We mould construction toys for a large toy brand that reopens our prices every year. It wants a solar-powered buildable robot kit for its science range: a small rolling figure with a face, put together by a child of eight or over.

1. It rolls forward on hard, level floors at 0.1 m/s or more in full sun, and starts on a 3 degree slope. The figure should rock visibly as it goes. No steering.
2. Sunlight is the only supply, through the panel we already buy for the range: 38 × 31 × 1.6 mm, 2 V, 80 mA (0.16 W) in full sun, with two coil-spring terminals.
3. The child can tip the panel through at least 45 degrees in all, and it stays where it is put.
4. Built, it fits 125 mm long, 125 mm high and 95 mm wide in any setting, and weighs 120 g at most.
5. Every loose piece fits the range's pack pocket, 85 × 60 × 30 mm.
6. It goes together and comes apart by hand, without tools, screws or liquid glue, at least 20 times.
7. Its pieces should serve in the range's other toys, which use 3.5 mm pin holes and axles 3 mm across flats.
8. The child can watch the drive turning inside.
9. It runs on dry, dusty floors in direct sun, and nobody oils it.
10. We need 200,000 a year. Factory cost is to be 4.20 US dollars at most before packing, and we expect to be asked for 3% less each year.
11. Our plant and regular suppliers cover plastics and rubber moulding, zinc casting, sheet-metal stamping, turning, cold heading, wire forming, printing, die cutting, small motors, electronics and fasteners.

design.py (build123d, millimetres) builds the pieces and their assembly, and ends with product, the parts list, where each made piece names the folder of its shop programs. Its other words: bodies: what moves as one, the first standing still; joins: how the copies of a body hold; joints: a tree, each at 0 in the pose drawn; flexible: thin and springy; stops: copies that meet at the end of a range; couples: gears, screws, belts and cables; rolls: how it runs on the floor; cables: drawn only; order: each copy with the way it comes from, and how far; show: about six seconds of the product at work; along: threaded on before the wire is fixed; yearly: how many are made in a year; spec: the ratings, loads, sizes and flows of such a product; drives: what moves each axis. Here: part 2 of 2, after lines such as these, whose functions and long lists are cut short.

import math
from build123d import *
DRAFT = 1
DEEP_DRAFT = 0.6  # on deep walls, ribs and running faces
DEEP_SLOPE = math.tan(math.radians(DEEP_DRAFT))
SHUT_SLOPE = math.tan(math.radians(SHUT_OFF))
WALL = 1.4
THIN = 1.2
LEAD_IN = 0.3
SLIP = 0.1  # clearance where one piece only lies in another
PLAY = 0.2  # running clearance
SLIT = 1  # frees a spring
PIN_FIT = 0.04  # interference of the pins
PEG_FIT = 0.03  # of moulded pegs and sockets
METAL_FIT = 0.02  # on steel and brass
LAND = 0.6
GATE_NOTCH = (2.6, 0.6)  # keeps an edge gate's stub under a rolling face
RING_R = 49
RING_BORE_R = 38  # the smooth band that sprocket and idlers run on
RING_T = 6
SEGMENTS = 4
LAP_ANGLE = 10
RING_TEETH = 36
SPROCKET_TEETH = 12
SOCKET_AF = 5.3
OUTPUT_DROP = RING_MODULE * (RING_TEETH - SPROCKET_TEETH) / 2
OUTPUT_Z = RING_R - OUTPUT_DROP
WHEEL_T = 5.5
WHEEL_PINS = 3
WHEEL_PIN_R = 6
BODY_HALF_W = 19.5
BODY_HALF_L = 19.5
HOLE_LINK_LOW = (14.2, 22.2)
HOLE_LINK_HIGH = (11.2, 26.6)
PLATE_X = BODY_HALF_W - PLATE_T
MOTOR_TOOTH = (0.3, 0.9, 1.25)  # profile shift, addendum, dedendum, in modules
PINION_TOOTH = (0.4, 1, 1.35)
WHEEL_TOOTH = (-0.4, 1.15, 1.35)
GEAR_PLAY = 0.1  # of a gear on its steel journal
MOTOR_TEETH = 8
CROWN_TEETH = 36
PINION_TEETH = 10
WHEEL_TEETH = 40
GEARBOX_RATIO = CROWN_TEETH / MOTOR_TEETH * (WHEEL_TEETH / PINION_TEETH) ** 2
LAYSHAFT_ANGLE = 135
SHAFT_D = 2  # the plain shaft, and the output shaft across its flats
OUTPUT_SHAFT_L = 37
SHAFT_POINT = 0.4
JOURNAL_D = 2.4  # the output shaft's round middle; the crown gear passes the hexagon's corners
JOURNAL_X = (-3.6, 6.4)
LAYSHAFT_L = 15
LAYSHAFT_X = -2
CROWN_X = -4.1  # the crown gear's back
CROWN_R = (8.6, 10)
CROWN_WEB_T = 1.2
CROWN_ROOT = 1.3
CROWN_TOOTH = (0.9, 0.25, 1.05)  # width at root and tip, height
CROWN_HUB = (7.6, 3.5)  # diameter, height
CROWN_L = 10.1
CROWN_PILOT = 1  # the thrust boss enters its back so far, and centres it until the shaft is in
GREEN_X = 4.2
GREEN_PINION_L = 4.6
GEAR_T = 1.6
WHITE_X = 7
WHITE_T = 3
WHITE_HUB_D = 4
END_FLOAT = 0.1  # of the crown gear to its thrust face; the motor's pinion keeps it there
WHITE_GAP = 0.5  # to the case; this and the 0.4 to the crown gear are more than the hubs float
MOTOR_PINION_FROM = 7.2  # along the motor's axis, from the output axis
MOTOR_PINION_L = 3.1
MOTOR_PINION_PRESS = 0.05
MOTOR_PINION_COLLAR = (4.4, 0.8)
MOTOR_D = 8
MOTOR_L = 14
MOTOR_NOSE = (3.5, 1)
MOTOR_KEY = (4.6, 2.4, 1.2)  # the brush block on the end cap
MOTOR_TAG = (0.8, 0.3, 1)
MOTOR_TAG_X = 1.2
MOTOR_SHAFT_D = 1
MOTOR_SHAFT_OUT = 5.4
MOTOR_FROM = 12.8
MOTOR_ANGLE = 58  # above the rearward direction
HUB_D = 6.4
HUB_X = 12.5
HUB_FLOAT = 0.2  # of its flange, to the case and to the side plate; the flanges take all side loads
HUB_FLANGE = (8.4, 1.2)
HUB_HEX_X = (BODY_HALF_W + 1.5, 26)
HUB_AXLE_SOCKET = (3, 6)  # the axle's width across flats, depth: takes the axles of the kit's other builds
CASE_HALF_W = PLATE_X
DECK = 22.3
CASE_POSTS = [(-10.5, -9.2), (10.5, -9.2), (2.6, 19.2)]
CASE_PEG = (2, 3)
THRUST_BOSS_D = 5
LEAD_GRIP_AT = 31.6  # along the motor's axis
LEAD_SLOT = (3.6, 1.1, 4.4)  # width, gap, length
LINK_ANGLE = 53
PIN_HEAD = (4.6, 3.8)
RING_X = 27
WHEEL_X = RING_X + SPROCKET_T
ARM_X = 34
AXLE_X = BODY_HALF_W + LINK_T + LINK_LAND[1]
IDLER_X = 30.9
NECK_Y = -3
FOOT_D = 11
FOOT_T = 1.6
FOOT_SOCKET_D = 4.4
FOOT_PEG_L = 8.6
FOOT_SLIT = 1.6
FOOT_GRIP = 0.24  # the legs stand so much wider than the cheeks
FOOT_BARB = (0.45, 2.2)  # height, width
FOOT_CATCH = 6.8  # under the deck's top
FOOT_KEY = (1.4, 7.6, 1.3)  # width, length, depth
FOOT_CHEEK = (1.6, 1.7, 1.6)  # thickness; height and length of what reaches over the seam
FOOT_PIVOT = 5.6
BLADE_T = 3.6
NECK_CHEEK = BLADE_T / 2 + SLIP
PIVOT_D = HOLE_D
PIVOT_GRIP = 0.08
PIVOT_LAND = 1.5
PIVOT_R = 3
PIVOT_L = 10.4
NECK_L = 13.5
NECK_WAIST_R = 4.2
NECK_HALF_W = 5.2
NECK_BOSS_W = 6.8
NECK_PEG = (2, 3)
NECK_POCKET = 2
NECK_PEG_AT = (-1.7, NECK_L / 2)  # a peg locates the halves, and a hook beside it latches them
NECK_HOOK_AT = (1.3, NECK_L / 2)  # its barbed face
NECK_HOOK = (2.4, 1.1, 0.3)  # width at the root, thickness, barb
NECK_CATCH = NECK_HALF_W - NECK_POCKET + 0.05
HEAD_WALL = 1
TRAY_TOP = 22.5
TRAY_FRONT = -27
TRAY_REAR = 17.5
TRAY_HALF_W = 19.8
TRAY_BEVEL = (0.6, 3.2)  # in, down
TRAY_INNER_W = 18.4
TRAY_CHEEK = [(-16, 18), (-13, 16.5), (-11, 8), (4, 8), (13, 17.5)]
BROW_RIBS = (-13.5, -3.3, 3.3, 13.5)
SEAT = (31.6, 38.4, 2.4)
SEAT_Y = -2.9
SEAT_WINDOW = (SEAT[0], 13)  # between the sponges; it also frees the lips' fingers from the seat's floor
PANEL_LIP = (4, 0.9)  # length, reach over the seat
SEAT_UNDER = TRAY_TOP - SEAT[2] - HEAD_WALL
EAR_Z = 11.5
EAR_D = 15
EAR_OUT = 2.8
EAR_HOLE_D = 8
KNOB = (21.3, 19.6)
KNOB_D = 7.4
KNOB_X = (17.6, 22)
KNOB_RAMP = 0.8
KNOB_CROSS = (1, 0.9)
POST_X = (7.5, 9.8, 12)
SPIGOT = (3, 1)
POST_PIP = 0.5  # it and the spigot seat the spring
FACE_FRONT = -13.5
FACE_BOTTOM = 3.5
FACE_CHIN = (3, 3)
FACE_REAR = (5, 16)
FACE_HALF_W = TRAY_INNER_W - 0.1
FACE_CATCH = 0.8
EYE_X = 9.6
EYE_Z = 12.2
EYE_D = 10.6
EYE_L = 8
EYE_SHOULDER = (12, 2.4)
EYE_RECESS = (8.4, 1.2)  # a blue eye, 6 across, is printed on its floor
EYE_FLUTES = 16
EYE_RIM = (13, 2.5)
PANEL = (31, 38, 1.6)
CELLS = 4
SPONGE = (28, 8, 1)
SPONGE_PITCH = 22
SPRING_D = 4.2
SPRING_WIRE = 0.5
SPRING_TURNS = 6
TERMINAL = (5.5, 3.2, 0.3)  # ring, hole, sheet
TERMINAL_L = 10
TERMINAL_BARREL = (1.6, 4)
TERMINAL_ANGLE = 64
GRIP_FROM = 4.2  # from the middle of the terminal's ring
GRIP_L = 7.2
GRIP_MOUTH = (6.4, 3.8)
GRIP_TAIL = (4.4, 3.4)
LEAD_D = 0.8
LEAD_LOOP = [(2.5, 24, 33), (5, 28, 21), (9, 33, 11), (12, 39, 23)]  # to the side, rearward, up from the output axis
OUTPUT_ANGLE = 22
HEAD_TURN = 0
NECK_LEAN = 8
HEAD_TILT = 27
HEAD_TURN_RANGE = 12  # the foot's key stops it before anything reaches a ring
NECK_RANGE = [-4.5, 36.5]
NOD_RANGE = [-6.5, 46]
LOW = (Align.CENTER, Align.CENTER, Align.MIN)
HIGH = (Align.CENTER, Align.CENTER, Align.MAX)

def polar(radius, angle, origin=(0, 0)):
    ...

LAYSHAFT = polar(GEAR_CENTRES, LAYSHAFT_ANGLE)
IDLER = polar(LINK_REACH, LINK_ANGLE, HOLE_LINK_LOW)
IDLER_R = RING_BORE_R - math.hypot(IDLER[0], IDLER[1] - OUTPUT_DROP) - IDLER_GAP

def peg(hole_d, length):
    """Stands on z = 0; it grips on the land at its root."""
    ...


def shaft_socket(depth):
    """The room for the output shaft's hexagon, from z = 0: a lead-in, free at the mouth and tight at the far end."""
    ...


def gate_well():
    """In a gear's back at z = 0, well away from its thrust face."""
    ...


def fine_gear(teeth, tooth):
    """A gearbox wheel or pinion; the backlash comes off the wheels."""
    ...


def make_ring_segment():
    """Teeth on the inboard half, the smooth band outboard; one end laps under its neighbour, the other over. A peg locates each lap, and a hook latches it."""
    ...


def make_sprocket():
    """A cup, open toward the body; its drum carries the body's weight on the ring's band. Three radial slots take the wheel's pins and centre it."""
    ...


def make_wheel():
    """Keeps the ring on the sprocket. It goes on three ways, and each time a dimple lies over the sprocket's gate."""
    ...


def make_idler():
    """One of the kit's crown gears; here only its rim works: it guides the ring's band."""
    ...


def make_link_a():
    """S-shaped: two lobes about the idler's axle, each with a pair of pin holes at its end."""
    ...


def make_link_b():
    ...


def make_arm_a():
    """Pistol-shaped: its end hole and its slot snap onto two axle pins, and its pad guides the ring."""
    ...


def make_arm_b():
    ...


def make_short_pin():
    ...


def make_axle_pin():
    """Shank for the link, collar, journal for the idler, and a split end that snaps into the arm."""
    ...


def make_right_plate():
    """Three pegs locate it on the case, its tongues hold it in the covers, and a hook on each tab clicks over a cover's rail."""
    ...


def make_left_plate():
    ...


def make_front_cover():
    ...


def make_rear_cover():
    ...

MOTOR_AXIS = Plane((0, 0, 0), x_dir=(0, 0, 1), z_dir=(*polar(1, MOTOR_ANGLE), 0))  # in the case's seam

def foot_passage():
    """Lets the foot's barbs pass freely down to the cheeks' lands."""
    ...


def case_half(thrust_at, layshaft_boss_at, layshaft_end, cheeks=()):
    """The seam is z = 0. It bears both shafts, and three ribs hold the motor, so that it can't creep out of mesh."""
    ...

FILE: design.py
def make_right_case():
    """On the side of the green and white gears; it has the holes for the other half's pegs."""
    with BuildPart() as case:
        add(case_half(WHITE_X + WHITE_T + WHITE_GAP, GREEN_X + GEAR_T + GREEN_PINION_L + PLAY, LAYSHAFT_X + LAYSHAFT_L + 2 * PLAY))
        with Locations(*(Plane((*post, 0), z_dir=(0, 0, -1)) for post in CASE_POSTS)):
            CounterSinkHole(CASE_PEG[0] / 2, CASE_PEG[0] / 2 + LEAD_IN, CASE_PEG[1] + PLAY, 90)
        add(foot_passage(), mode=Mode.SUBTRACT)
    return case.part


def make_left_case():
    """On the side of the crown gear, whose thrust face it carries. Both of the foot's cheeks are on this half, so that the foot can't wedge the seam."""
    thick, reach_h, reach_l = FOOT_CHEEK
    cheeks = [(NECK_Y + end * (FOOT_SOCKET_D + thick) / 2, DECK - FOOT_CATCH) for end in (1, -1)]
    with BuildPart() as case:
        mirror(case_half(END_FLOAT - CROWN_X - CROWN_PILOT, PLAY - GREEN_X, -LAYSHAFT_X, cheeks), Plane.XY)
        with Locations(*CASE_POSTS):
            add(peg(*CASE_PEG))
        with BuildSketch(), Locations(*cheeks):
            Rectangle(thick, reach_h, align=(Align.CENTER, Align.MIN))
        extrude(amount=reach_l)
        add(foot_passage(), mode=Mode.SUBTRACT)
        with BuildSketch(Plane.XY.offset(-CASE_HALF_W)):  # the layshaft's long boss is cored from outside
            with Locations(LAYSHAFT):
                Circle(SHAFT_D / 2 + 0.1)
        extrude(amount=CASE_HALF_W + LAYSHAFT_X - THIN, taper=DEEP_DRAFT, mode=Mode.SUBTRACT)
    return case.part


def make_hub():
    """Turns in the case, and the side plate keeps it in."""
    flange_at, (hex_from, hex_to) = PLATE_X - HUB_FLOAT - HUB_X, (x - HUB_X for x in HUB_HEX_X)
    with BuildPart() as hub:
        with BuildSketch(Plane.XZ):
            Polygon((0, 0), (HUB_D / 2 - LEAD_IN, 0), (HUB_D / 2, LEAD_IN), (HUB_D / 2, flange_at - HUB_FLANGE[1]), (HUB_FLANGE[0] / 2, flange_at - HUB_FLANGE[1]),
                    (HUB_FLANGE[0] / 2, flange_at), (HUB_D / 2, flange_at), (HUB_D / 2 - 0.04, hex_from), (0, hex_from), align=None)
        revolve(axis=Axis.Z)
        split(bisect_by=Plane.YZ.offset(HUB_FLANGE[0] / 2 - GATE_NOTCH[1]), keep=Keep.BOTTOM)  # a flat for the gate
        with BuildSketch(Plane.XY.offset(hex_from)):  # tapered like the sprocket's socket, and tight in it all along
            RegularPolygon((SOCKET_AF + PEG_FIT) / 2, 6, major_radius=False, rotation=30)
        extrude(amount=hex_to - hex_from, taper=DEEP_DRAFT)
        chamfer(hub.faces().sort_by(Axis.Z)[-1].edges(), LEAD_IN)
        add(shaft_socket(OUTPUT_SHAFT_L / 2 - HUB_X), mode=Mode.SUBTRACT)
        with BuildSketch(Plane.XY.offset(hex_to)):
            # Its draft leaves the mouth free, and it grips an axle only near its floor
            RegularPolygon((HUB_AXLE_SOCKET[0] - PIN_FIT) / 2 + HUB_AXLE_SOCKET[1] * DEEP_SLOPE, 6, major_radius=False, rotation=30)
        extrude(amount=-HUB_AXLE_SOCKET[1], taper=DEEP_DRAFT, mode=Mode.SUBTRACT)
    return hub.part


# ---------------------------------------------------------------- motor and gears


def make_motor_can():
    """The front face is z = 0; the shaft points to -z."""
    with BuildPart() as can:
        Cylinder(MOTOR_D / 2, MOTOR_L, align=LOW)
        fillet(can.edges().group_by(Axis.Z)[0], 0.4)
        Cylinder(MOTOR_NOSE[0] / 2, MOTOR_NOSE[1], align=HIGH)
        with Locations((0, 0, MOTOR_L)):
            Box(*MOTOR_KEY, align=LOW)
        with Locations(*((side * MOTOR_TAG_X, 0, MOTOR_L + MOTOR_KEY[2]) for side in (1, -1))):
            Box(*MOTOR_TAG, align=LOW)
        with Locations((0, 0, MOTOR_L - 1)):
            Cylinder(MOTOR_SHAFT_D / 2 + 0.03, MOTOR_L + MOTOR_NOSE[1], align=HIGH, mode=Mode.SUBTRACT)
    return can.part


def make_motor_shaft():
    with BuildPart() as shaft:
        with Locations((0, 0, -MOTOR_SHAFT_OUT)):
            Cylinder(MOTOR_SHAFT_D / 2, MOTOR_SHAFT_OUT + MOTOR_L - 1.1, align=LOW)
        chamfer(shaft.edges().group_by(Axis.Z)[0], 0.1)
    return shaft.part


def make_motor_pinion():
    with BuildPart() as pinion:
        extrude(fine_gear(MOTOR_TEETH, MOTOR_TOOTH), amount=MOTOR_PINION_L)
        with Locations((0, 0, MOTOR_PINION_L)):
            Cylinder(MOTOR_PINION_COLLAR[0] / 2, MOTOR_PINION_COLLAR[1], align=LOW)
        with Locations((0, 0, MOTOR_PINION_L + MOTOR_PINION_COLLAR[1])):
            CounterSinkHole((MOTOR_SHAFT_D - MOTOR_PINION_PRESS) / 2, MOTOR_SHAFT_D / 2 + PLAY, counter_sink_angle=90)
    return pinion.part


def make_crown_gear():
    """Spins free on the output shaft's journal; its pinion stands on the side of its teeth."""
    root, tip, height = CROWN_TOOTH
    with BuildPart() as tooth:
        with BuildSketch(Plane.YZ.offset(CROWN_R[0])):
            Polygon((-root / 2, CROWN_ROOT), (root / 2, CROWN_ROOT), (tip / 2, CROWN_ROOT + height), (-tip / 2, CROWN_ROOT + height), align=None)
        extrude(amount=CROWN_R[1] - CROWN_R[0] - 0.05)
    with BuildPart() as gear:
        Cylinder(CROWN_R[1], CROWN_ROOT, align=LOW)
        with Locations((0, 0, CROWN_WEB_T)):
            Cylinder(CROWN_R[0] - 0.2, CROWN_ROOT, align=LOW, mode=Mode.SUBTRACT)
        with PolarLocations(0, CROWN_TEETH):
            add(tooth.part)
        with BuildSketch():
            Circle(CROWN_HUB[0] / 2)
        extrude(amount=CROWN_HUB[1], taper=DRAFT)
        extrude(Pos(0, 0, CROWN_L) * fine_gear(PINION_TEETH, PINION_TOOTH), amount=CROWN_HUB[1] - CROWN_L)
        with Locations((0, 0, CROWN_L)):
            CounterSinkHole((JOURNAL_D + GEAR_PLAY) / 2, JOURNAL_D / 2 + LEAD_IN, counter_sink_angle=60)
        with Locations(Plane.YX):
            CounterSinkHole(THRUST_BOSS_D / 2 + PLAY, THRUST_BOSS_D / 2 + PLAY + LEAD_IN, CROWN_PILOT, 90)
        with Locations((0, 0, CROWN_PILOT)):
            Cone(JOURNAL_D / 2 + LEAD_IN, JOURNAL_D / 2, CROWN_PILOT + PLAY, align=LOW, mode=Mode.SUBTRACT)
        add(gate_well(), mode=Mode.SUBTRACT)
    return gear.part


def make_green_gear():
    """Spins free on the plain shaft, between the case's two bosses."""
    with BuildPart() as gear:
        extrude(fine_gear(WHEEL_TEETH, WHEEL_TOOTH), amount=GEAR_T)
        extrude(fine_gear(PINION_TEETH, PINION_TOOTH), amount=GEAR_T + GREEN_PINION_L)
        with Locations(Plane.YX):
            CounterSinkHole((SHAFT_D + GEAR_PLAY) / 2, SHAFT_D / 2 + LEAD_IN, counter_sink_angle=90)
        add(gate_well(), mode=Mode.SUBTRACT)
    return gear.part


def make_white_gear():
    """Pressed onto the output shaft's hexagon, up to the journal's shoulder; z = 0 is its outer face."""
    length = WHITE_X + WHITE_T - JOURNAL_X[1]
    with BuildPart() as gear:
        extrude(fine_gear(WHEEL_TEETH, WHEEL_TOOTH), amount=WHITE_T)
        Cylinder(WHITE_HUB_D / 2, length, align=LOW)
        with BuildSketch():
            RegularPolygon((SHAFT_D - METAL_FIT) / 2, 6, major_radius=False)
        extrude(amount=length, mode=Mode.SUBTRACT)
        add(gate_well(), mode=Mode.SUBTRACT)
    return gear.part


def output_shaft_profile():
    """Radius and place along the shaft, before its ends get their flats."""
    end, corner_r, (start, shoulder) = OUTPUT_SHAFT_L / 2, SHAFT_D / 2 / math.cos(math.pi / 6), JOURNAL_X
    point_r = corner_r - SHAFT_POINT
    return [(0, -end), (point_r, -end), (corner_r, SHAFT_POINT - end), (corner_r, start - LEAD_IN), (JOURNAL_D / 2, start), (JOURNAL_D / 2, shoulder),
            (corner_r, shoulder), (corner_r, end - SHAFT_POINT), (point_r, end), (0, end)]


def make_output_shaft():
    """Round under the crown gear; the white gear and the hubs sit on its pointed hexagon ends."""
    with BuildPart() as shaft:
        with BuildSketch(Plane.XZ):
            Polygon(*output_shaft_profile(), align=None)
        revolve(axis=Axis.Z)
        for level, way in zip((JOURNAL_X[0] - LEAD_IN, JOURNAL_X[1]), (-1, 1)):
            with BuildSketch(Plane.XY.offset(level)):
                Circle(JOURNAL_D)
                RegularPolygon(SHAFT_D / 2, 6, major_radius=False, mode=Mode.SUBTRACT)
            extrude(amount=way * OUTPUT_SHAFT_L / 2, mode=Mode.SUBTRACT)
    return shaft.part


def make_layshaft():
    with BuildPart() as shaft:
        Cylinder(SHAFT_D / 2, LAYSHAFT_L, align=LOW)
        chamfer(shaft.edges().filter_by(GeomType.CIRCLE), LEAD_IN)
    return shaft.part


# ---------------------------------------------------------------- neck and head


def make_neck_foot():
    """Clicks into the deck, turns there against its legs' friction, and pulls out again; its blade carries the lower pivot."""
    peg_r, grip_r, barb_r = (FOOT_SOCKET_D - SLIP) / 2, (FOOT_SOCKET_D + FOOT_GRIP) / 2, FOOT_SOCKET_D / 2 + FOOT_BARB[0]
    grip_from, crest = FOOT_CATCH - FOOT_CHEEK[1], FOOT_CATCH + barb_r - grip_r
    with BuildPart() as foot:
        with BuildSketch(Plane.XZ):
            Polygon((0, -FOOT_PEG_L), (peg_r - 0.2, -FOOT_PEG_L), (barb_r, -crest - 0.2), (barb_r, -crest), (grip_r, -FOOT_CATCH), (grip_r, -grip_from - 0.7), (peg_r, -grip_from),
                    (peg_r, 0), (FOOT_D / 2 - 1, 0), (FOOT_D / 2, 0.1), (FOOT_D / 2, FOOT_T - 0.4), (FOOT_D / 2 - 0.3, FOOT_T - 0.15), (0, FOOT_T), align=None)
        revolve(axis=Axis.Z)
        Box(*FOOT_KEY, align=HIGH)
        with BuildSketch(Plane.YZ):
            with Locations((0, -FOOT_PEG_L)):
                SlotOverall(2 * (FOOT_PEG_L - FOOT_KEY[2] + 0.3), FOOT_SLIT, rotation=90)
        extrude(amount=FOOT_SOCKET_D, both=True, mode=Mode.SUBTRACT)
        with Locations(*((side * (FOOT_BARB[1] / 2 + 1), 0, -grip_from) for side in (1, -1))):  # flats beside the barbs
            Box(2, FOOT_D, FOOT_PEG_L, align=HIGH, mode=Mode.SUBTRACT)
        with BuildSketch(Plane.YZ):
            with Locations((0, FOOT_PIVOT)):
                Circle(PIVOT_R)
            Polygon((-PIVOT_R - 0.4, FOOT_T / 2), (PIVOT_R + 0.4, FOOT_T / 2), (PIVOT_R, FOOT_PIVOT), (-PIVOT_R, FOOT_PIVOT), align=None)
        extrude(amount=BLADE_T / 2, both=True)
        with Locations(Plane.YZ), Locations((0, FOOT_PIVOT)):
            Cylinder((PIVOT_D + PIVOT_GRIP) / 2, PIVOT_L)
        ends = foot.faces().filter_by(Axis.X).sort_by(Axis.X)
        chamfer(ends[0].edges() + ends[-1].edges(), LEAD_IN)
    return foot.part


def neck_half():
    """The seam is z = 0, the lower pivot the origin."""
    cheek = NECK_CHEEK
    with BuildSketch() as outline:
        with BuildLine():
            CenterArc((0, 0), PIVOT_R, 180, 180)
            CenterArc((0, NECK_L), PIVOT_R, 0, 180)
            for side in (1, -1):
                ThreePointArc((side * PIVOT_R, 0), (side * NECK_WAIST_R, NECK_L / 2), (side * PIVOT_R, NECK_L))
        make_face()
    with BuildPart() as half:
        extrude(outline.sketch, amount=cheek, dir=(0, 0, 1))
        with Locations((0, -PIVOT_R), (0, NECK_L + PIVOT_R)):
            Box(3 * NECK_WAIST_R, 4 * PIVOT_R + 1, cheek, align=LOW, mode=Mode.SUBTRACT)
        with BuildSketch(Plane.XY.offset(cheek)):
            add(outline.sketch)
        extrude(amount=NECK_HALF_W - cheek, taper=DRAFT)
        with BuildSketch(Plane.XY.offset(NECK_HALF_W)):
            offset(outline.sketch, -1.1)
            with Locations((0, 0), (0, NECK_L)):
                Circle(PIVOT_R, mode=Mode.SUBTRACT)
        extrude(amount=-NECK_POCKET, taper=DRAFT, mode=Mode.SUBTRACT)
        with BuildSketch(Plane.XY.offset(NECK_HALF_W)):
            Circle(PIVOT_R - 0.2)
        extrude(amount=NECK_BOSS_W - NECK_HALF_W, taper=DRAFT)
        with Locations((0, 0), (0, NECK_L)):
            Hole(PIVOT_D / 2)
        with BuildSketch(Plane.XY.offset(cheek + PIVOT_LAND)):
            with Locations((0, 0), (0, NECK_L)):
                Circle((PIVOT_D + SLIP) / 2)
        extrude(amount=NECK_BOSS_W - cheek, taper=-DEEP_DRAFT, mode=Mode.SUBTRACT)
        with BuildSketch(Plane.XY.offset(cheek)):  # each eye is slit at its end, and grips its pin as a spring
            with Locations((0, -PIVOT_R), (0, NECK_L + PIVOT_R)):
                Rectangle(SLIT, 2 * PIVOT_R)
        extrude(amount=NECK_BOSS_W - cheek, taper=-DEEP_DRAFT, mode=Mode.SUBTRACT)
    return half.part


def make_right_neck():
    width, thick, barb = NECK_HOOK
    with BuildPart() as neck:
        add(neck_half())
        with Locations(Plane((*NECK_PEG_AT, 0), z_dir=(0, 0, -1))):
            CounterSinkHole(NECK_PEG[0] / 2, NECK_PEG[0] / 2 + LEAD_IN, counter_sink_angle=90)
        with Locations(NECK_HOOK_AT):
            Box(thick + barb + PLAY, width + PLAY, NECK_CATCH, align=(Align.MIN, Align.CENTER, Align.MIN), mode=Mode.SUBTRACT)
    return neck.part


NECK_HOOK_SIDES = [Plane((0, NECK_HOOK_AT[1] + side * NECK_HOOK[0] / 2, 0), z_dir=(0, -side, -SHUT_SLOPE)) for side in (1, -1)]


def neck_hook_window():
    """Opens the left half under the hook's barb, for the steel that forms it; beyond the seam that steel narrows with the hook."""
    with BuildPart() as window:
        with BuildSketch(Plane.XY.offset(NECK_CATCH)), Locations(NECK_HOOK_AT):
            Rectangle(SLIT + NECK_CATCH * SHUT_SLOPE, NECK_HOOK[0], align=(Align.MAX, Align.CENTER))
        extrude(amount=-NECK_CATCH - NECK_HALF_W, taper=-DEEP_DRAFT)
        for side in (*NECK_HOOK_SIDES, Plane((NECK_HOOK_AT[0] - SLIT, 0, NECK_CATCH), z_dir=(1, 0, -SHUT_SLOPE))):
            split(bisect_by=side)
    return window.part


def make_left_neck():
    width, thick, barb = NECK_HOOK
    tip = NECK_CATCH + WALL
    with BuildPart() as hook:
        with BuildSketch(Plane.XZ.offset(-NECK_HOOK_AT[1])), Locations((NECK_HOOK_AT[0], 0)):
            Polygon((0, 0), (thick, 0), (thick - tip * DEEP_SLOPE, tip), (0.2, tip), (-barb, NECK_CATCH + 0.2), (-barb, NECK_CATCH), (0, NECK_CATCH), align=None)
        extrude(amount=width / 2, both=True)
        for side in NECK_HOOK_SIDES:
            split(bisect_by=side)
    with BuildPart() as neck:
        mirror(neck_half(), Plane.XY)
        with Locations(NECK_PEG_AT):
            add(peg(*NECK_PEG))
        add(hook.part)
        add(neck_hook_window(), mode=Mode.SUBTRACT)
    return neck.part


def make_face_piece():
    """The black lower head, open at the rear, with the eye barrels and the tongue for the neck."""
    top, (chin_y, chin_z) = SEAT_UNDER, FACE_CHIN
    eye_r, (recess_d, recess) = EYE_D / 2, EYE_RECESS
    seat_from = EYE_SHOULDER[1]
    with BuildPart() as eye:
        with BuildSketch(Plane.XZ):
            Polygon((0, EYE_L - recess - THIN), (eye_r - WALL, EYE_L - recess - THIN), (eye_r - THIN, -0.1), (EYE_SHOULDER[0] / 2, -0.1), (EYE_SHOULDER[0] / 2 - 0.1, seat_from),
                    (eye_r + PIN_FIT / 2, seat_from), (eye_r + PIN_FIT / 2, seat_from + EYE_RIM[1] - LAND), (eye_r - SLIP, EYE_L - LEAD_IN), (eye_r - LEAD_IN, EYE_L),
                    (recess_d / 2 + 0.1, EYE_L), (recess_d / 2, EYE_L - recess), (0, EYE_L - recess), align=None)
        revolve(axis=Axis.Z)
        with BuildSketch(Plane.XY.offset(EYE_L)):
            with PolarLocations(eye_r + 0.2, EYE_FLUTES):
                Circle(0.5)
        extrude(amount=-EYE_RIM[1], taper=DRAFT, mode=Mode.SUBTRACT)
    with BuildPart() as catch:  # a round boss with a ramp on top; it snaps into the ear
        with BuildSketch(Plane.YZ.offset(FACE_HALF_W - 0.5)):
            with Locations((0, EAR_Z)):
                Circle((EAR_HOLE_D - PLAY) / 2)
        extrude(amount=FACE_CATCH + 0.5)
        split(bisect_by=Plane((FACE_HALF_W + FACE_CATCH, 0, EAR_Z + 1), z_dir=(EAR_HOLE_D / 2 - 1, 0, FACE_CATCH)), keep=Keep.BOTTOM)
        for end in (1, -1):
            split(bisect_by=Plane((FACE_HALF_W + FACE_CATCH, 0, 0), z_dir=(*polar(1, end * DRAFT), 0)), keep=Keep.BOTTOM)
    with BuildPart() as face:
        with BuildSketch(Plane.XZ):
            with Locations((0, (top + FACE_BOTTOM) / 2)):
                Rectangle(2 * FACE_HALF_W, top - FACE_BOTTOM)
        extrude(amount=FACE_REAR[1], both=True, taper=DEEP_DRAFT)
        with BuildSketch(Plane.YZ):
            Polygon((FACE_FRONT, top + 1), (FACE_FRONT, FACE_BOTTOM + chin_z), (FACE_FRONT + chin_y + 1, FACE_BOTTOM - 1), (FACE_REAR[0] - 1, FACE_BOTTOM - 1),
                    (FACE_REAR[1] - 0.5, top - 1.5), (FACE_REAR[1] - 0.5, top + 1), align=None)
        extrude(amount=TRAY_HALF_W, both=True, mode=Mode.INTERSECT)
        with BuildPart(mode=Mode.SUBTRACT) as room:
            with BuildSketch(Plane.XZ.offset(-FACE_REAR[1])):
                with Locations((0, top)):
                    Rectangle(2 * (FACE_HALF_W - THIN), 2 * (top - FACE_BOTTOM - THIN))
            extrude(amount=FACE_REAR[1] - FACE_FRONT - HEAD_WALL, taper=DEEP_DRAFT)
            split(bisect_by=Plane((0, FACE_FRONT + HEAD_WALL, FACE_BOTTOM + chin_z + 0.5), z_dir=(0, chin_z + 1, chin_y + 1)))
            fillet(room.edges().filter_by(lambda e: e.center().Y < FACE_REAR[0]), THIN / 2)
        with Locations(Plane.XZ.offset(-FACE_FRONT)), Locations((EYE_X, EYE_Z), (-EYE_X, EYE_Z)):
            Cylinder(eye_r - THIN, 2 * THIN, align=HIGH, mode=Mode.SUBTRACT)
            add(eye.part)
        add(catch.part)
        mirror(catch.part, Plane.YZ)
        with BuildSketch(Plane.YZ):
            Circle(PIVOT_R)
            Polygon((-PIVOT_R, 0), (PIVOT_R, 0), (PIVOT_R, FACE_BOTTOM + 0.5), (-PIVOT_R, FACE_BOTTOM + 0.5), align=None)
        extrude(amount=BLADE_T / 2, both=True)
        with Locations(Plane.YZ):
            Cylinder((PIVOT_D + PIVOT_GRIP) / 2, PIVOT_L)
        chamfer([e for f in face.faces(Select.LAST).filter_by(Axis.X) if abs(f.center().X) > BLADE_T for e in f.edges()], LEAD_IN)
    return face.part


def make_eye_rim():
    with BuildPart() as rim:
        Cylinder(EYE_RIM[0] / 2, EYE_RIM[1], align=LOW)
        Hole(EYE_D / 2)
        chamfer(rim.edges().group_by(Axis.Z)[-1].sort_by(SortBy.RADIUS)[-1], LEAD_IN)
        chamfer(rim.edges().group_by(Axis.Z)[0].sort_by(SortBy.RADIUS)[0], LEAD_IN)
    return rim.part


BROW_UNDER = TRAY_TOP - THIN


def make_tray():
    """The grey upper head: the panel's seat with two sprung lips, a ribbed brow, cheeks with ears, and posts and knobs for the springs."""
    seat_front = SEAT_Y - SEAT[1] / 2 - THIN
    wall, finger_end, (lip_l, lip_out) = SEAT[0] / 2, SEAT_Y + SEAT_WINDOW[1] / 2 - SLIT, PANEL_LIP
    catch = TRAY_TOP - SEAT[2] + SPONGE[2] + PANEL[2] - 0.6
    crest = catch + 2 * lip_out + 0.2
    with BuildPart() as lip:  # its underside slopes like the panel's bevel, so that the panel can be pressed out again
        with BuildSketch(Plane.XZ.offset(lip_l / 2 - finger_end)):
            Polygon((wall + 0.3, catch - 0.3), (wall + WALL - 0.1, catch - 0.3), (wall + WALL - 0.2, crest), (wall, crest),
                    (wall - lip_out, crest - lip_out), (wall - lip_out, catch + lip_out), align=None)
        extrude(amount=lip_l / 2, both=True)
    with BuildPart() as side:
        with BuildSketch(Plane.YZ.offset(TRAY_INNER_W)):
            Polygon((TRAY_FRONT, TRAY_TOP), (TRAY_FRONT, BROW_UNDER), *TRAY_CHEEK, (KNOB[0], TRAY_CHEEK[-1][1]), (KNOB[0], TRAY_TOP), align=None)
            with Locations((0, EAR_Z)):
                Circle(EAR_D / 2)
        extrude(amount=TRAY_HALF_W - TRAY_INNER_W)
        split(bisect_by=Plane((TRAY_HALF_W - TRAY_BEVEL[0], 0, TRAY_TOP), z_dir=(TRAY_BEVEL[1], 0, TRAY_BEVEL[0])), keep=Keep.BOTTOM)
        split(bisect_by=Plane((TRAY_INNER_W, 0, BROW_UNDER), z_dir=(1, 0, DEEP_SLOPE)))
        with Locations(Plane.YZ.offset(TRAY_HALF_W)), Locations((0, EAR_Z)):
            Cylinder(EAR_D / 2, EAR_OUT, align=LOW)
        fillet(side.faces().sort_by(Axis.X)[-1].edges(), 1)
        with Locations(Plane.YZ.offset(TRAY_HALF_W + EAR_OUT)), Locations((0, EAR_Z)):
            CounterSinkHole(EAR_HOLE_D / 2, EAR_HOLE_D / 2 + 0.8, 2 * EAR_OUT, 40)
    with BuildPart() as spigot:
        with Locations(Plane.YZ.offset(KNOB_X[0])), Locations(KNOB):
            Cylinder(SPIGOT[0] / 2, SPIGOT[1], align=HIGH)
        split(bisect_by=Plane((KNOB_X[0], KNOB[0], KNOB[1] + SPIGOT[0] / 2), z_dir=(SPIGOT[0] / 2, 0, -SPIGOT[1])))
    with BuildPart() as knob:
        with Locations(Plane.YZ.offset(KNOB_X[0])), Locations(KNOB):
            Cylinder(KNOB_D / 2, KNOB_X[1] - KNOB_X[0], align=LOW)
        fillet(knob.faces().sort_by(Axis.X)[-1].edges(), 1)
        with Locations((KNOB_X[0], TRAY_REAR, SEAT_UNDER)):  # joins it to the rear wall
            Box(TRAY_INNER_W + SLIP - KNOB_X[0], KNOB[0] - TRAY_REAR, TRAY_TOP - SEAT_UNDER, align=Align.MIN)
        # This ramp and the spigot's cam the spring in as the panel goes down, and later the terminal
        split(bisect_by=Plane((KNOB_X[0] + KNOB_RAMP, KNOB[0], KNOB[1] + KNOB_D / 2), z_dir=(1, 0, -1)))
        add(spigot.part)
        with Locations(Plane.YZ.offset(KNOB_X[1])), Locations(KNOB):
            Box(KNOB_D + 1, *KNOB_CROSS, align=HIGH, mode=Mode.SUBTRACT)
            Box(KNOB_CROSS[0], KNOB_D + 1, KNOB_CROSS[1], align=HIGH, mode=Mode.SUBTRACT)
    with BuildPart() as post:
        with Locations(Plane.YZ), Locations(KNOB):
            with Locations((0, 0, POST_X[1])):
                Cylinder(KNOB_D / 2 - 0.2, POST_X[2] - POST_X[1], align=LOW)
                Cylinder(KNOB_D / 2 - 1.8, POST_X[1] - POST_X[0], align=HIGH)
            with Locations((0, 0, POST_X[2])):
                Cone(SPIGOT[0] / 2, SPIGOT[0] / 2 - 2 * POST_PIP, POST_PIP, align=LOW)
    with BuildPart() as tray:
        with Locations((0, (TRAY_FRONT + TRAY_REAR) / 2, TRAY_TOP)):
            Box(2 * TRAY_INNER_W, TRAY_REAR - TRAY_FRONT, THIN, align=HIGH)
        with Locations((0, (seat_front + TRAY_REAR) / 2, SEAT_UNDER)):
            Box(2 * (TRAY_INNER_W - HEAD_WALL), TRAY_REAR - seat_front, BROW_UNDER - SEAT_UNDER, align=LOW)
        with Locations((0, TRAY_REAR - THIN / 2, SEAT_UNDER)):
            Box(2 * TRAY_INNER_W + 0.4, THIN, BROW_UNDER - SEAT_UNDER, align=LOW)
        with BuildSketch(*(Plane.YZ.offset(x) for x in BROW_RIBS)):
            Polygon((TRAY_FRONT, BROW_UNDER), (seat_front, SEAT_UNDER), (seat_front, BROW_UNDER), align=None)
        extrude(amount=0.5, both=True)
        with Locations((0, TRAY_REAR, KNOB[1])):  # the web that carries the posts
            Box(2 * POST_X[2], KNOB[0] - TRAY_REAR, WALL, align=(Align.CENTER, Align.MIN, Align.CENTER))
        for part in (side.part, knob.part, post.part):
            add(part)
            mirror(part, Plane.YZ)
        with BuildSketch(Plane.XY.offset(TRAY_TOP)):
            with Locations((0, SEAT_Y)):
                Rectangle(*SEAT[:2])
        extrude(amount=-SEAT[2], mode=Mode.SUBTRACT)
        with BuildSketch(Plane.XY.offset(SEAT_UNDER)):
            with Locations((0, SEAT_Y)):
                Rectangle(*SEAT_WINDOW)
        extrude(amount=HEAD_WALL, mode=Mode.SUBTRACT)
        with BuildSketch(Plane.XY.offset(TRAY_TOP)):  # frees a finger along each side of the seat, for the panel's lips
            with Locations(*((side * (wall + WALL + SLIT / 2), SEAT_Y) for side in (1, -1))):
                Rectangle(SLIT, SEAT_WINDOW[1])
            with Locations(*((side * (wall + WALL / 2), finger_end + SLIT / 2) for side in (1, -1))):
                Rectangle(WALL + SLIT, SLIT)
        extrude(amount=-SEAT[2] - HEAD_WALL, mode=Mode.SUBTRACT)
        add(lip.part)
        mirror(lip.part, Plane.YZ)
        with Locations(*((side * (POST_X[2] + 0.8), TRAY_REAR - 1, TRAY_TOP) for side in (1, -1))):  # notches for the springs' tails
            Box(1.5, 2.2, THIN, align=HIGH, mode=Mode.SUBTRACT)
    return tray.part


def make_sponge():
    with BuildPart() as sponge:
        with BuildSketch():
            RectangleRounded(*SPONGE[:2], 0.5)
        extrude(amount=SPONGE[2])
    return sponge.part


def panel_cells():
    with BuildSketch() as cells:
        with GridLocations((PANEL[0] - 3) / CELLS, 0, CELLS, 1):
            Rectangle((PANEL[0] - 3) / CELLS - 0.4, PANEL[1] - 4)
    return cells.sketch


def make_solar_panel():
    with BuildPart() as panel:
        Box(*PANEL, align=LOW)
        chamfer(panel.edges().group_by(Axis.Z)[-1], 0.4)
        extrude(Pos(0, 0, PANEL[2]) * panel_cells(), amount=-0.3, mode=Mode.SUBTRACT)
    return panel.part


def make_solar_cells():
    with BuildPart() as cells:
        extrude(Pos(0, 0, PANEL[2]) * panel_cells(), amount=-0.3)
    return cells.part


def make_plus_spring():
    """A coil along x, 6.4 long when free, that presses the terminal with 1.5 N; its tail is soldered to the panel's rear edge."""
    length = KNOB_X[0] - TERMINAL[2] - POST_X[2] - SPRING_WIRE
    with BuildPart() as spring:
        with BuildLine() as wire:
            coil = Helix(length / SPRING_TURNS, length, SPRING_D / 2, (SPRING_WIRE / 2, 0, 0), (1, 0, 0), lefthand=True)
        with BuildSketch(Plane(coil @ 0, z_dir=coil % 0)):
            Circle(SPRING_WIRE / 2)
        sweep(path=wire.line, is_frenet=True)
        with Locations(Plane((SPRING_WIRE, 0.3, SPRING_D / 2), z_dir=(0, -1, 0))):
            Cylinder(SPRING_WIRE / 2 + 0.02, KNOB[0] - SEAT_Y - PANEL[1] / 2 + 0.3, align=LOW)
    return spring.part


def make_minus_spring():
    with BuildPart() as spring:
        mirror(make_plus_spring(), Plane.YZ)
    return spring.part


def make_ring_terminal():
    ring_d, hole_d, sheet = TERMINAL
    barrel_d, barrel_l = TERMINAL_BARREL
    with BuildPart() as terminal:
        with BuildSketch():
            Circle(ring_d / 2)
            Rectangle(TERMINAL_L - barrel_l + 0.5, barrel_d - 0.2, align=(Align.MIN, Align.CENTER))
            Circle(hole_d / 2, mode=Mode.SUBTRACT)
        extrude(amount=sheet / 2, both=True)
        with Locations(Plane.YZ.offset(TERMINAL_L)):
            Cylinder(barrel_d / 2, barrel_l, align=HIGH)
            Hole(LEAD_D / 2, barrel_l - 1)
    return terminal.part


def make_grip():
    """A tapered sleeve over the terminal's barrel, for the fingers."""
    barrel_d, barrel_l = TERMINAL_BARREL
    seat = TERMINAL_L - GRIP_FROM
    with BuildPart() as grip:
        with BuildSketch():
            RectangleRounded(*GRIP_MOUTH, THIN)
        with BuildSketch(Plane.XY.offset(GRIP_L)):
            RectangleRounded(*GRIP_TAIL, THIN)
        loft()
        fillet(grip.faces().sort_by(Axis.Z)[-1].edges(), 0.5)
        with BuildSketch():
            SlotOverall(GRIP_MOUTH[0] - 2 * THIN, barrel_d + PLAY)
        extrude(amount=seat - barrel_l, taper=DRAFT, mode=Mode.SUBTRACT)
        Cone((barrel_d + SLIP) / 2, (barrel_d - METAL_FIT) / 2, seat - barrel_l / 2, align=LOW, mode=Mode.SUBTRACT)
        Cylinder((barrel_d - METAL_FIT) / 2, seat, align=LOW, mode=Mode.SUBTRACT)
        Hole((LEAD_D + PLAY) / 2)
    return grip.part


# ---------------------------------------------------------------- places

BODY = Pos(0, 0, OUTPUT_Z) * Location(Plane.YZ)  # x rearward, y up, z to the right
RIGHT, LEFT = BODY, Rot(0, 0, 180) * BODY
MOTOR = BODY * Location(MOTOR_AXIS)
FOOT = Pos(0, NECK_Y, OUTPUT_Z + DECK) * Rot(0, 0, HEAD_TURN)
NECK = FOOT * Pos(0, 0, FOOT_PIVOT) * Rot(NECK_LEAN, 0, 0)
HEAD = NECK * Pos(0, 0, NECK_L) * Rot(-NECK_LEAN - HEAD_TILT, 0, 0)
PANEL_AT = HEAD * Pos(0, SEAT_Y, TRAY_TOP - SEAT[2] + SPONGE[2])
EYES = [HEAD * Pos(side * EYE_X, FACE_FRONT, EYE_Z) * Rot(90, 0, 0) for side in (1, -1)]
TERMINALS = [HEAD * Pos(side * (KNOB_X[0] - TERMINAL[2] / 2), *KNOB) * Location(Plane.YZ) * Rot(0, 0, TERMINAL_ANGLE) for side in (1, -1)]

# Corners in the order right rear, left front, right front, left rear: (side, end, the link's angle)
CORNERS = [(RIGHT, 1, LINK_ANGLE), (LEFT, 1, LINK_ANGLE), (RIGHT, -1, 180 - LINK_ANGLE), (LEFT, -1, 180 - LINK_ANGLE)]
OUTPUTS = [(RIGHT, OUTPUT_ANGLE), (LEFT, 180 - OUTPUT_ANGLE)]


def at_corner(corner, place, x):
    side, end, angle = corner
    return side * Pos(end * place[0], place[1], x) * Rot(0, 0, angle)


def meshed(angle, teeth, toward, other_teeth):
    """The angle of a gear that lies in direction toward from a gear at angle, and meshes with it."""
    return toward + 180 + 180 / other_teeth - (angle - toward) * teeth / other_teeth


def segment_angle(sprocket_angle):
    """The angle of the lowest segment, with a gap under the sprocket's tooth."""
    gap = (sprocket_angle + 90) * SPROCKET_TEETH / RING_TEETH + 180 / SEGMENTS + LAP_ANGLE / 2
    return gap % (360 / RING_TEETH) - 90 - 360 / RING_TEETH * (gap % (360 / RING_TEETH) > 180 / RING_TEETH)


GREEN_ANGLE = meshed(OUTPUT_ANGLE, WHEEL_TEETH, LAYSHAFT_ANGLE, PINION_TEETH)
CROWN_ANGLE = meshed(GREEN_ANGLE, WHEEL_TEETH, LAYSHAFT_ANGLE + 180, PINION_TEETH)
PINION_ANGLE = 180 + 180 / MOTOR_TEETH + (CROWN_ANGLE - MOTOR_ANGLE) * CROWN_TEETH / MOTOR_TEETH

if __name__ == "__main__":
    segment, sprocket, wheel, idler, hub = make_ring_segment(), make_sprocket(), make_wheel(), make_idler(), make_hub()
    link_a, link_b, arm_a, arm_b = make_link_a(), make_link_b(), make_arm_a(), make_arm_b()
    short_pin, axle_pin = make_short_pin(), make_axle_pin()
    eye_rim, sponge, terminal = make_eye_rim(), make_sponge(), make_ring_terminal()
    assembly = Compound(children=[
        BODY * make_left_case(),  # Left case
        BODY * make_right_case(),  # Right case
        BODY * Pos(0, 0, PLATE_X) * make_right_plate(),  # Right plate
        BODY * Pos(0, 0, -PLATE_X) * make_left_plate(),  # Left plate
        Pos(0, -BODY_HALF_L, OUTPUT_Z) * Rot(90, 0, 0) * make_front_cover(),  # Front cover
        Rot(0, 0, 180) * Pos(0, -BODY_HALF_L, OUTPUT_Z) * Rot(90, 0, 0) * make_rear_cover(),  # Rear cover
        MOTOR * Pos(0, 0, MOTOR_FROM) * make_motor_can(),  # Motor can
        MOTOR * Pos(0, 0, MOTOR_FROM) * make_motor_shaft(),  # Motor shaft
        MOTOR * Pos(0, 0, MOTOR_PINION_FROM) * Rot(0, 0, PINION_ANGLE) * make_motor_pinion(),  # Motor pinion
        BODY * Pos(0, 0, CROWN_X) * Rot(0, 0, CROWN_ANGLE) * make_crown_gear(),  # Crown gear
        BODY * Pos(*LAYSHAFT, GREEN_X) * Rot(0, 0, GREEN_ANGLE) * make_green_gear(),  # Green gear
        BODY * Pos(*LAYSHAFT, LAYSHAFT_X) * make_layshaft(),  # Layshaft
        BODY * Pos(0, 0, WHITE_X + WHITE_T) * Rot(0, 0, OUTPUT_ANGLE) * Rot(180, 0, 0) * make_white_gear(),  # White gear
        BODY * Rot(0, 0, OUTPUT_ANGLE) * make_output_shaft(),  # Output shaft
        *[side * Pos(0, 0, HUB_X) * Rot(0, 0, angle) * hub for side, angle in OUTPUTS],  # Hub
        *[side * Pos(0, 0, RING_X) * Rot(0, 0, angle) * sprocket for side, angle in OUTPUTS],  # Sprocket
        *[side * Pos(0, 0, WHEEL_X) * Rot(0, 0, angle) * wheel for side, angle in OUTPUTS],  # Wheel
        *[side * Pos(0, OUTPUT_DROP, RING_X) * Rot(0, 0, segment_angle(angle) + k * 360 / SEGMENTS) * segment for side, angle in OUTPUTS for k in range(SEGMENTS)],  # Ring segment
        *[at_corner(corner, IDLER, BODY_HALF_W) * link_a for corner in CORNERS[:2]],  # Link A
        *[at_corner(corner, IDLER, BODY_HALF_W) * link_b for corner in CORNERS[2:]],  # Link B
        *[at_corner(corner, HOLE_LINK_LOW, ARM_X) * arm_a for corner in CORNERS[:2]],  # Arm A
        *[at_corner(corner, HOLE_LINK_LOW, ARM_X) * arm_b for corner in CORNERS[2:]],  # Arm B
        *[at_corner(corner, IDLER, IDLER_X) * idler for corner in CORNERS],  # Idler
        *[at_corner(corner, place, AXLE_X) * axle_pin for place in (HOLE_LINK_LOW, IDLER) for corner in CORNERS],  # Axle pin
        *[at_corner(corner, HOLE_LINK_HIGH, AXLE_X) * short_pin for corner in CORNERS],  # Short pin
        *[side * Pos(*polar(WHEEL_PIN_R, angle + k * 360 / WHEEL_PINS), WHEEL_X + WHEEL_T) * short_pin for side, angle in OUTPUTS for k in range(WHEEL_PINS)],  # Short pin
        FOOT * make_neck_foot(),  # Neck foot
        NECK * Location(Plane.YZ) * make_right_neck(),  # Right neck
        NECK * Location(Plane.YZ) * make_left_neck(),  # Left neck
        HEAD * make_face_piece(),  # Face piece
        HEAD * make_tray(),  # Tray
        *[eye * Pos(0, 0, EYE_SHOULDER[1]) * eye_rim for eye in EYES],  # Eye rim
        *[PANEL_AT * Pos(0, end * SPONGE_PITCH / 2, -SPONGE[2]) * sponge for end in (1, -1)],  # Sponge
        PANEL_AT * make_solar_panel(),  # Solar panel
        PANEL_AT * make_solar_cells(),  # Solar cells
        HEAD * Pos(POST_X[2], *KNOB) * make_plus_spring(),  # Plus spring
        HEAD * Pos(-POST_X[2], *KNOB) * make_minus_spring(),  # Minus spring
        *[place * terminal for place in TERMINALS],  # Ring terminal
        TERMINALS[0] * Location(Plane.YZ.offset(GRIP_FROM)) * make_grip(),  # Plus grip
        TERMINALS[1] * Location(Plane.YZ.offset(GRIP_FROM)) * make_grip(),  # Minus grip
    ])

GREY, BLACK, BLUE, ORANGE = "#a2a9ad plastic", "#18181c plastic", "#2ba8e0 plastic", "#d9730d clear plastic"
MOTOR_UNIT = "brushed DC micro motor 8 x 14 for solar toys, shaft 1, 2 V 60 mA, 5000 rpm at 0.12 mN m"
PANEL_UNIT = "solar panel 2 V 80 mA, 38 x 31 x 1.6, epoxy, with two spring terminals"
MOTOR_RPM, GEAR_EFFICIENCY = 5000, 0.7
MOTOR_TORQUE, MOTOR_STALL = 0.00012, 0.00017  # at 60 mA, and at the panel's 80 mA


def made(name, finish, material="ABS", shape=None):
    return {name: {"folder": (shape or name).lower().replace(" ", "_"), "material": material, "finish": finish}}


def copies(name, *numbers):
    return [f"{name}-{n}" for n in numbers]


def point(place, *local):
    return [round(v, 3) for v in (place * Pos(*local)).position]


def way(place, *local):
    return [round(v, 5) for v in (place * Pos(*local)).position - place.position]


def put(names, direction, travel):
    return {"put": names, "from": direction, "travel": travel}


def hinge(name, on, moves, at, axis=(1, 0, 0), **more):
    return {"name": name, "type": "hinge", "on": on, "moves": moves, "at": at, "axis": list(axis), **more}


def ring_steps(first, side, angle):
    """The last segment is twisted in, over one neighbour and under the other."""
    last = side * Pos(0, OUTPUT_DROP, RING_X + RING_T / 2) * Rot(0, 0, segment_angle(angle) + 270)
    return [{"put": copies("Ring segment", first)}, *(put(copies("Ring segment", first + k), way(side, 0, 0, -1), 10) for k in (1, 2)),
            {**put(copies("Ring segment", first + 3), way(last, 1, 0, 0), 30), "turn": {"at": point(last, 0, 0, 0), "axis": way(last, 1, 0, 0), "angle": 10}}]


def side_steps(n, name):
    """One side's running gear; n is 1 on the right and 2 on the left."""
    side, angle = OUTPUTS[n - 1]
    out = way(side, 0, 0, 1)
    return [put([f"Link A-{n}", f"Link B-{n}"], out, 30), put(copies("Short pin", n, n + 2), out, 30), put(copies("Axle pin", n, n + 2, n + 4, n + 6), out, 30),
            put(copies("Idler", n, n + 2), out, 30), put([f"Sprocket-{n}"], out, 30), {"group": name, "steps": ring_steps(SEGMENTS * n - 3, side, angle)},
            put([f"@{name}"], out, 30), put([f"Wheel-{n}"], out, 30), put(copies("Short pin", *range(3 * n + 2, 3 * n + 5)), out, 30), put([f"Arm A-{n}", f"Arm B-{n}"], out, 30)]


def terminal_steps(n, side):
    """The grip goes over the barrel; the spring is pushed back, and the ring goes over the knob's spigot."""
    name = f"lead end {n}"
    return [{"group": name, "steps": [{"put": [f"Ring terminal-{n}"]}, put([GRIPS[n - 1]], way(TERMINALS[n - 1], 1, 0, 0), 10)]},
            {"put": [f"@{name}"], "path": [way(HEAD, -side * (SPIGOT[1] + 0.7), 0, 0), way(HEAD, 0, 0, 15)]}]


def lead(side, colour):
    """From a motor tag up through the deck and the rear cover's notch, then in a slack loop to the terminal on the head.
    88 mm of it are free, and the head's farthest setting takes 69."""
    terminal, x = TERMINALS[side < 0], side * MOTOR_TAG_X
    headings = [(side * 0.2, 1, -0.2), (side * 0.3, 0.3, -1), (side * 0.5, 1, 0), (side * 0.2, 0.1, 1)]
    return {"d": LEAD_D, "finish": colour, "through": [
        ["body", point(MOTOR, x, 0, MOTOR_FROM + MOTOR_L + MOTOR_KEY[2] + MOTOR_TAG[2]), way(MOTOR, 0, 0, 1)],
        ["body", point(MOTOR, x, 0, LEAD_GRIP_AT + LEAD_SLOT[2] / 2), way(MOTOR, 0, 0, 1)],
        *(["body", point(BODY, rear, up, side * across), list(heading)] for (across, rear, up), heading in zip(LEAD_LOOP, headings)),
        ["head", point(terminal, GRIP_FROM + GRIP_L + 3.6, -3, 0), way(terminal, 0, 1, 0)],
        ["head", point(terminal, GRIP_FROM + GRIP_L + 0.6, 0, 0), way(terminal, -1, 0, 0)],
        ["head", point(terminal, TERMINAL_L, 0, 0), way(terminal, -1, 0, 0)]]}


SHOW_TURNS = 3
IDLER_RATIO = SPROCKET_TEETH / RING_TEETH * RING_BORE_R / IDLER_R
IDLER_NAMES = ["right rear idler", "left front idler", "right front idler", "left rear idler"]
LINKS = ["Link A-1", "Link A-2", "Link B-1", "Link B-2"]
ARMS = ["Arm A-1", "Arm A-2", "Arm B-1", "Arm B-2"]
GRIPS = ["Plus grip-1", "Minus grip-1"]
PLATES = ["Right plate-1", "Left plate-1"]
RINGS = {"right ring": copies("Ring segment", 1, 2, 3, 4), "left ring": copies("Ring segment", 5, 6, 7, 8)}
OUT_X, IN_X, UP = [1, 0, 0], [-1, 0, 0], way(HEAD, 0, 0, 1)

product = {
    "name": "Roly-poly solar robot",
    "yearly": 200000,
    "pieces": {
        **made("Left case", GREY), **made("Right case", GREY), **made("Right plate", GREY), **made("Left plate", GREY),
        **made("Front cover", ORANGE), **made("Rear cover", ORANGE),
        "Motor can": {"bought": MOTOR_UNIT, "material": "steel, nickel plated", "finish": "nickel", "grams": 3.4},
        "Motor shaft": {"bought": MOTOR_UNIT, "material": "stainless steel", "finish": "steel", "grams": 0.1},
        **made("Motor pinion", "white plastic", "acetal (POM)"), **made("Crown gear", "#c8281e plastic", "acetal (POM)"),
        **made("Green gear", "#58b847 plastic", "acetal (POM)"), **made("White gear", "white plastic", "acetal (POM)"),
        **made("Layshaft", "nickel", "steel C45"), **made("Output shaft", "nickel", "bolt steel 23MnB4"),
        **made("Hub", BLACK, "acetal (POM)"), **made("Sprocket", BLACK), **made("Wheel", GREY), **made("Ring segment", BLACK),
        **made("Link A", GREY), **made("Link B", GREY), **made("Arm A", GREY), **made("Arm B", GREY), **made("Idler", GREY),
        **made("Axle pin", BLUE, "acetal (POM)"), **made("Short pin", BLUE, "acetal (POM)"),
        **made("Neck foot", BLACK), **made("Right neck", GREY), **made("Left neck", GREY),
        **made("Face piece", BLACK), **made("Tray", GREY), **made("Eye rim", GREY), **made("Plus grip", ORANGE, shape="Grip"), **made("Minus grip", BLUE, shape="Grip"),
        **made("Sponge", "white foam", "foam"),
        "Solar panel": {"bought": PANEL_UNIT, "material": "fibreglass and epoxy", "finish": "black plastic", "grams": 2.4},
        # Panel, cells and springs are one bought unit.
        "Solar cells": {"bought": PANEL_UNIT, "material": "silicon", "finish": "#10162e plastic", "grams": 0.3},
        "Plus spring": {"bought": PANEL_UNIT, "material": "spring steel, nickel plated", "finish": "nickel", "grams": 0.13, "flexible": True},
        "Minus spring": {"bought": PANEL_UNIT, "material": "spring steel, nickel plated", "finish": "nickel", "grams": 0.13, "flexible": True},
        "Ring terminal": {"bought": "crimp ring terminal 3.2 for 28 AWG, uninsulated", "material": "brass, tinned", "finish": "tinned", "grams": 0.11},
    },
    "bodies": {
        "body": ["Left case-1"],
        "rotor": ["Motor shaft-1", "Motor pinion-1"],
        "crown gear": ["Crown gear-1"],
        "green gear": ["Green gear-1"],
        "output": ["Output shaft-1", "White gear-1", *copies("Hub", 1, 2), *copies("Sprocket", 1, 2), *copies("Wheel", 1, 2), *copies("Short pin", *range(5, 11))],
        **RINGS,
        **{name: [f"Idler-{n}"] for n, name in enumerate(IDLER_NAMES, 1)},
        "foot": ["Neck foot-1"],
        "neck": ["Right neck-1", "Left neck-1"],
        "head": ["Face piece-1", "Tray-1", "Solar panel-1", "Solar cells-1", "Plus spring-1", "Minus spring-1", *GRIPS,
                 *(c for name in ("Eye rim", "Sponge", "Ring terminal") for c in copies(name, 1, 2))],
    },
    "joins": [
        ["Left case-1", "Right case-1", "press"], ["Right plate-1", "Right case-1", "press"], ["Left plate-1", "Left case-1", "press"],
        *([plate, cover_copy, "snap"] for plate in PLATES for cover_copy in ("Front cover-1", "Rear cover-1")),
        ["Motor shaft-1", "Motor pinion-1", "press"], ["Output shaft-1", "White gear-1", "press"],
        *([f"Hub-{n}", other, "press"] for n in (1, 2) for other in ("Output shaft-1", f"Sprocket-{n}")),
        *([f"Short pin-{5 + k}", f"{name}-{1 + k // WHEEL_PINS}", "press"] for k in range(2 * WHEEL_PINS) for name in ("Wheel", "Sprocket")),
        *([ring[k - 1], ring[k], how] for ring in RINGS.values() for k in range(SEGMENTS) for how in ("press", "snap")),
        *([f"{pin}-{k + 1}", other, "press"] for k in range(4) for pin in ("Short pin", "Axle pin") for other in (LINKS[k], PLATES[k % 2])),
        *([f"Axle pin-{k + 5}", LINKS[k], "press"] for k in range(4)),
        *([f"Axle pin-{k + 1}", ARMS[k % 4], "snap"] for k in range(8)),
        ["Solar cells-1", "Solar panel-1", "glue"],  # soldered to the board and potted in epoxy
        *([grip, f"Ring terminal-{n}", "press"] for n, grip in enumerate(GRIPS, 1)),
        *(["Left neck-1", "Right neck-1", how] for how in ("press", "snap")), ["Face piece-1", "Tray-1", "snap"], ["Neck foot-1", "Left case-1", "snap"],
        *([f"Eye rim-{n}", "Face piece-1", "press"] for n in (1, 2)),
        *([f"Sponge-{n}", "Tray-1", "glue"] for n in (1, 2)), ["Solar panel-1", "Tray-1", "snap"],
    ],
    "joints": [
        hinge("output", "body", "output", point(BODY, 0, 0, 0)),
        hinge("green gear", "body", "green gear", point(BODY, *LAYSHAFT, GREEN_X)),
        hinge("crown gear", "body", "crown gear", point(BODY, 0, 0, 0)),
        hinge("motor", "body", "rotor", point(MOTOR, 0, 0, MOTOR_FROM), way(MOTOR, 0, 0, 1)),
        # A ring has no axle: it floats on its sprocket's drum and two idlers
        *(hinge(name, "body", name, point(side, 0, OUTPUT_DROP, RING_X + RING_T / 2)) for name, side in zip(RINGS, (RIGHT, LEFT))),
        *(hinge(name, "body", name, point(at_corner(corner, IDLER, IDLER_X), 0, 0, 0)) for name, corner in zip(IDLER_NAMES, CORNERS)),
        # Set by hand and held by the foot's sprung legs and by the slit eyes of both neck halves
        hinge("head turn", "body", "foot", point(FOOT, 0, 0, 0), (0, 0, 1), range=[-HEAD_TURN_RANGE, HEAD_TURN_RANGE], holds_by=["Neck foot-1", "Left case-1"]),
        hinge("neck", "foot", "neck", point(NECK, 0, 0, 0), way(NECK, 1, 0, 0), range=NECK_RANGE, holds_by=["Neck foot-1", "Right neck-1"]),
        hinge("head nod", "neck", "head", point(HEAD, 0, 0, 0), way(HEAD, 1, 0, 0), range=NOD_RANGE, holds_by=["Face piece-1", "Right neck-1"]),
    ],
    "stops": [
        *({"joint": joint, "at": at, "between": ["Tray-1", link]} for joint, ends in (("neck", NECK_RANGE), ("head nod", NOD_RANGE)) for at, link in zip(ends, LINKS)),
        *({"joint": "head turn", "at": side * HEAD_TURN_RANGE, "between": ["Neck foot-1", "Left case-1"]} for side in (-1, 1)),
    ],
    "couples": [
        {"follows": "green gear", "drive": "output", "ratio": -WHEEL_TEETH / PINION_TEETH, "between": ["Green gear-1", "White gear-1"]},
        {"follows": "crown gear", "drive": "green gear", "ratio": -WHEEL_TEETH / PINION_TEETH, "between": ["Crown gear-1", "Green gear-1"]},
        {"follows": "motor", "drive": "crown gear", "ratio": CROWN_TEETH / MOTOR_TEETH, "between": ["Motor pinion-1", "Crown gear-1"]},
        *({"follows": name, "drive": "output", "ratio": SPROCKET_TEETH / RING_TEETH, "between": [ring[0], f"Sprocket-{n}"]} for n, (name, ring) in enumerate(RINGS.items(), 1)),
    ],
    "drives": [{"joint": "output", "by": ["Motor can-1", "Motor shaft-1"], "rated": round(MOTOR_TORQUE * GEARBOX_RATIO * GEAR_EFFICIENCY, 4),
                "peak": round(MOTOR_STALL * GEARBOX_RATIO * GEAR_EFFICIENCY, 4), "speed": round(MOTOR_RPM * 6 / GEARBOX_RATIO)}],
    "rolls": {"along": [0, -1, 0], "wheels": [[name, *ring] for name, ring in RINGS.items()], "driven_by": "right ring"},
    # One rail: the panel, 2 V and 80 mA in full sun. Plus spring, ring terminal, red lead, motor (60 mA running, held to the
    # panel's 80 mA at stall), black lead, ring terminal, minus spring. There is no switch, driver or sensor: shade stops it.
    "cables": [lead(1, "red plastic"), lead(-1, "black plastic")],
    "order": [
        {"put": ["Left case-1"]},
        put(["Layshaft-1"], OUT_X, 30),
        put(["Crown gear-1"], OUT_X, 30),
        {"group": "motor", "steps": [{"put": ["Motor can-1", "Motor shaft-1"]}, put(["Motor pinion-1"], way(MOTOR, 0, 0, -1), 10)]},
        put(["@motor"], OUT_X, 30),
        put(["Green gear-1"], OUT_X, 30),
        {"group": "gear with shaft", "steps": [{"put": ["Output shaft-1"]}, put(["White gear-1"], OUT_X, 20)]},
        put(["@gear with shaft"], OUT_X, 40),
        put(["Right case-1"], OUT_X, 30),
        put(["Hub-1"], OUT_X, 20), put(["Hub-2"], IN_X, 20),
        put(["Right plate-1"], OUT_X, 20), put(["Left plate-1"], IN_X, 20),
        put(["Front cover-1"], [0, -1, 0], 20), put(["Rear cover-1"], [0, 1, 0], 20),
        *side_steps(1, "right ring"), *side_steps(2, "left ring"),
        {"group": "head", "steps": [
            {"put": ["Tray-1"]},
            put(copies("Sponge", 1, 2), UP, 10),
            put(["Solar panel-1", "Solar cells-1", "Plus spring-1", "Minus spring-1"], UP, 15),
            {"group": "face", "steps": [{"put": ["Face piece-1"]}, put(copies("Eye rim", 1, 2), way(HEAD, 0, -1, 0), 15)]},
            put(["@face"], way(HEAD, 0, 0, -1), 25),
            {"group": "neck", "steps": [{"put": ["Left neck-1"]}, put(["Neck foot-1"], way(NECK, 1, 0, 0), 15)]},
            put(["@neck"], way(NECK, -1, 0, 0), 30), put(["Right neck-1"], way(NECK, 1, 0, 0), 30)]},
        put(["@head"], [0, 0, 1], 70),
        *terminal_steps(1, 1), *terminal_steps(2, -1),
    ],
    "show": [*({"move": {"head turn": angle}, "seconds": 0.6} for angle in (HEAD_TURN_RANGE - 1, 1 - HEAD_TURN_RANGE, 0)),
             {"move": {"head nod": 25}, "seconds": 1}, {"move": {"neck": 15, "head nod": -3}, "seconds": 1},
             {"move": {"output": SHOW_TURNS * 360, **{name: round(SHOW_TURNS * 360 * IDLER_RATIO) for name in IDLER_NAMES}}, "seconds": 4, "steady": True}, {"move": {"neck": 0, "head nod": 0}, "seconds": 1}],
    "spec": {"grams": 100, "volts": 2, "watts": 0.16, "size": [2 * (WHEEL_X + WHEEL_T + PIN_HEAD[1]), 2 * RING_R, 2 * RING_R]},
}
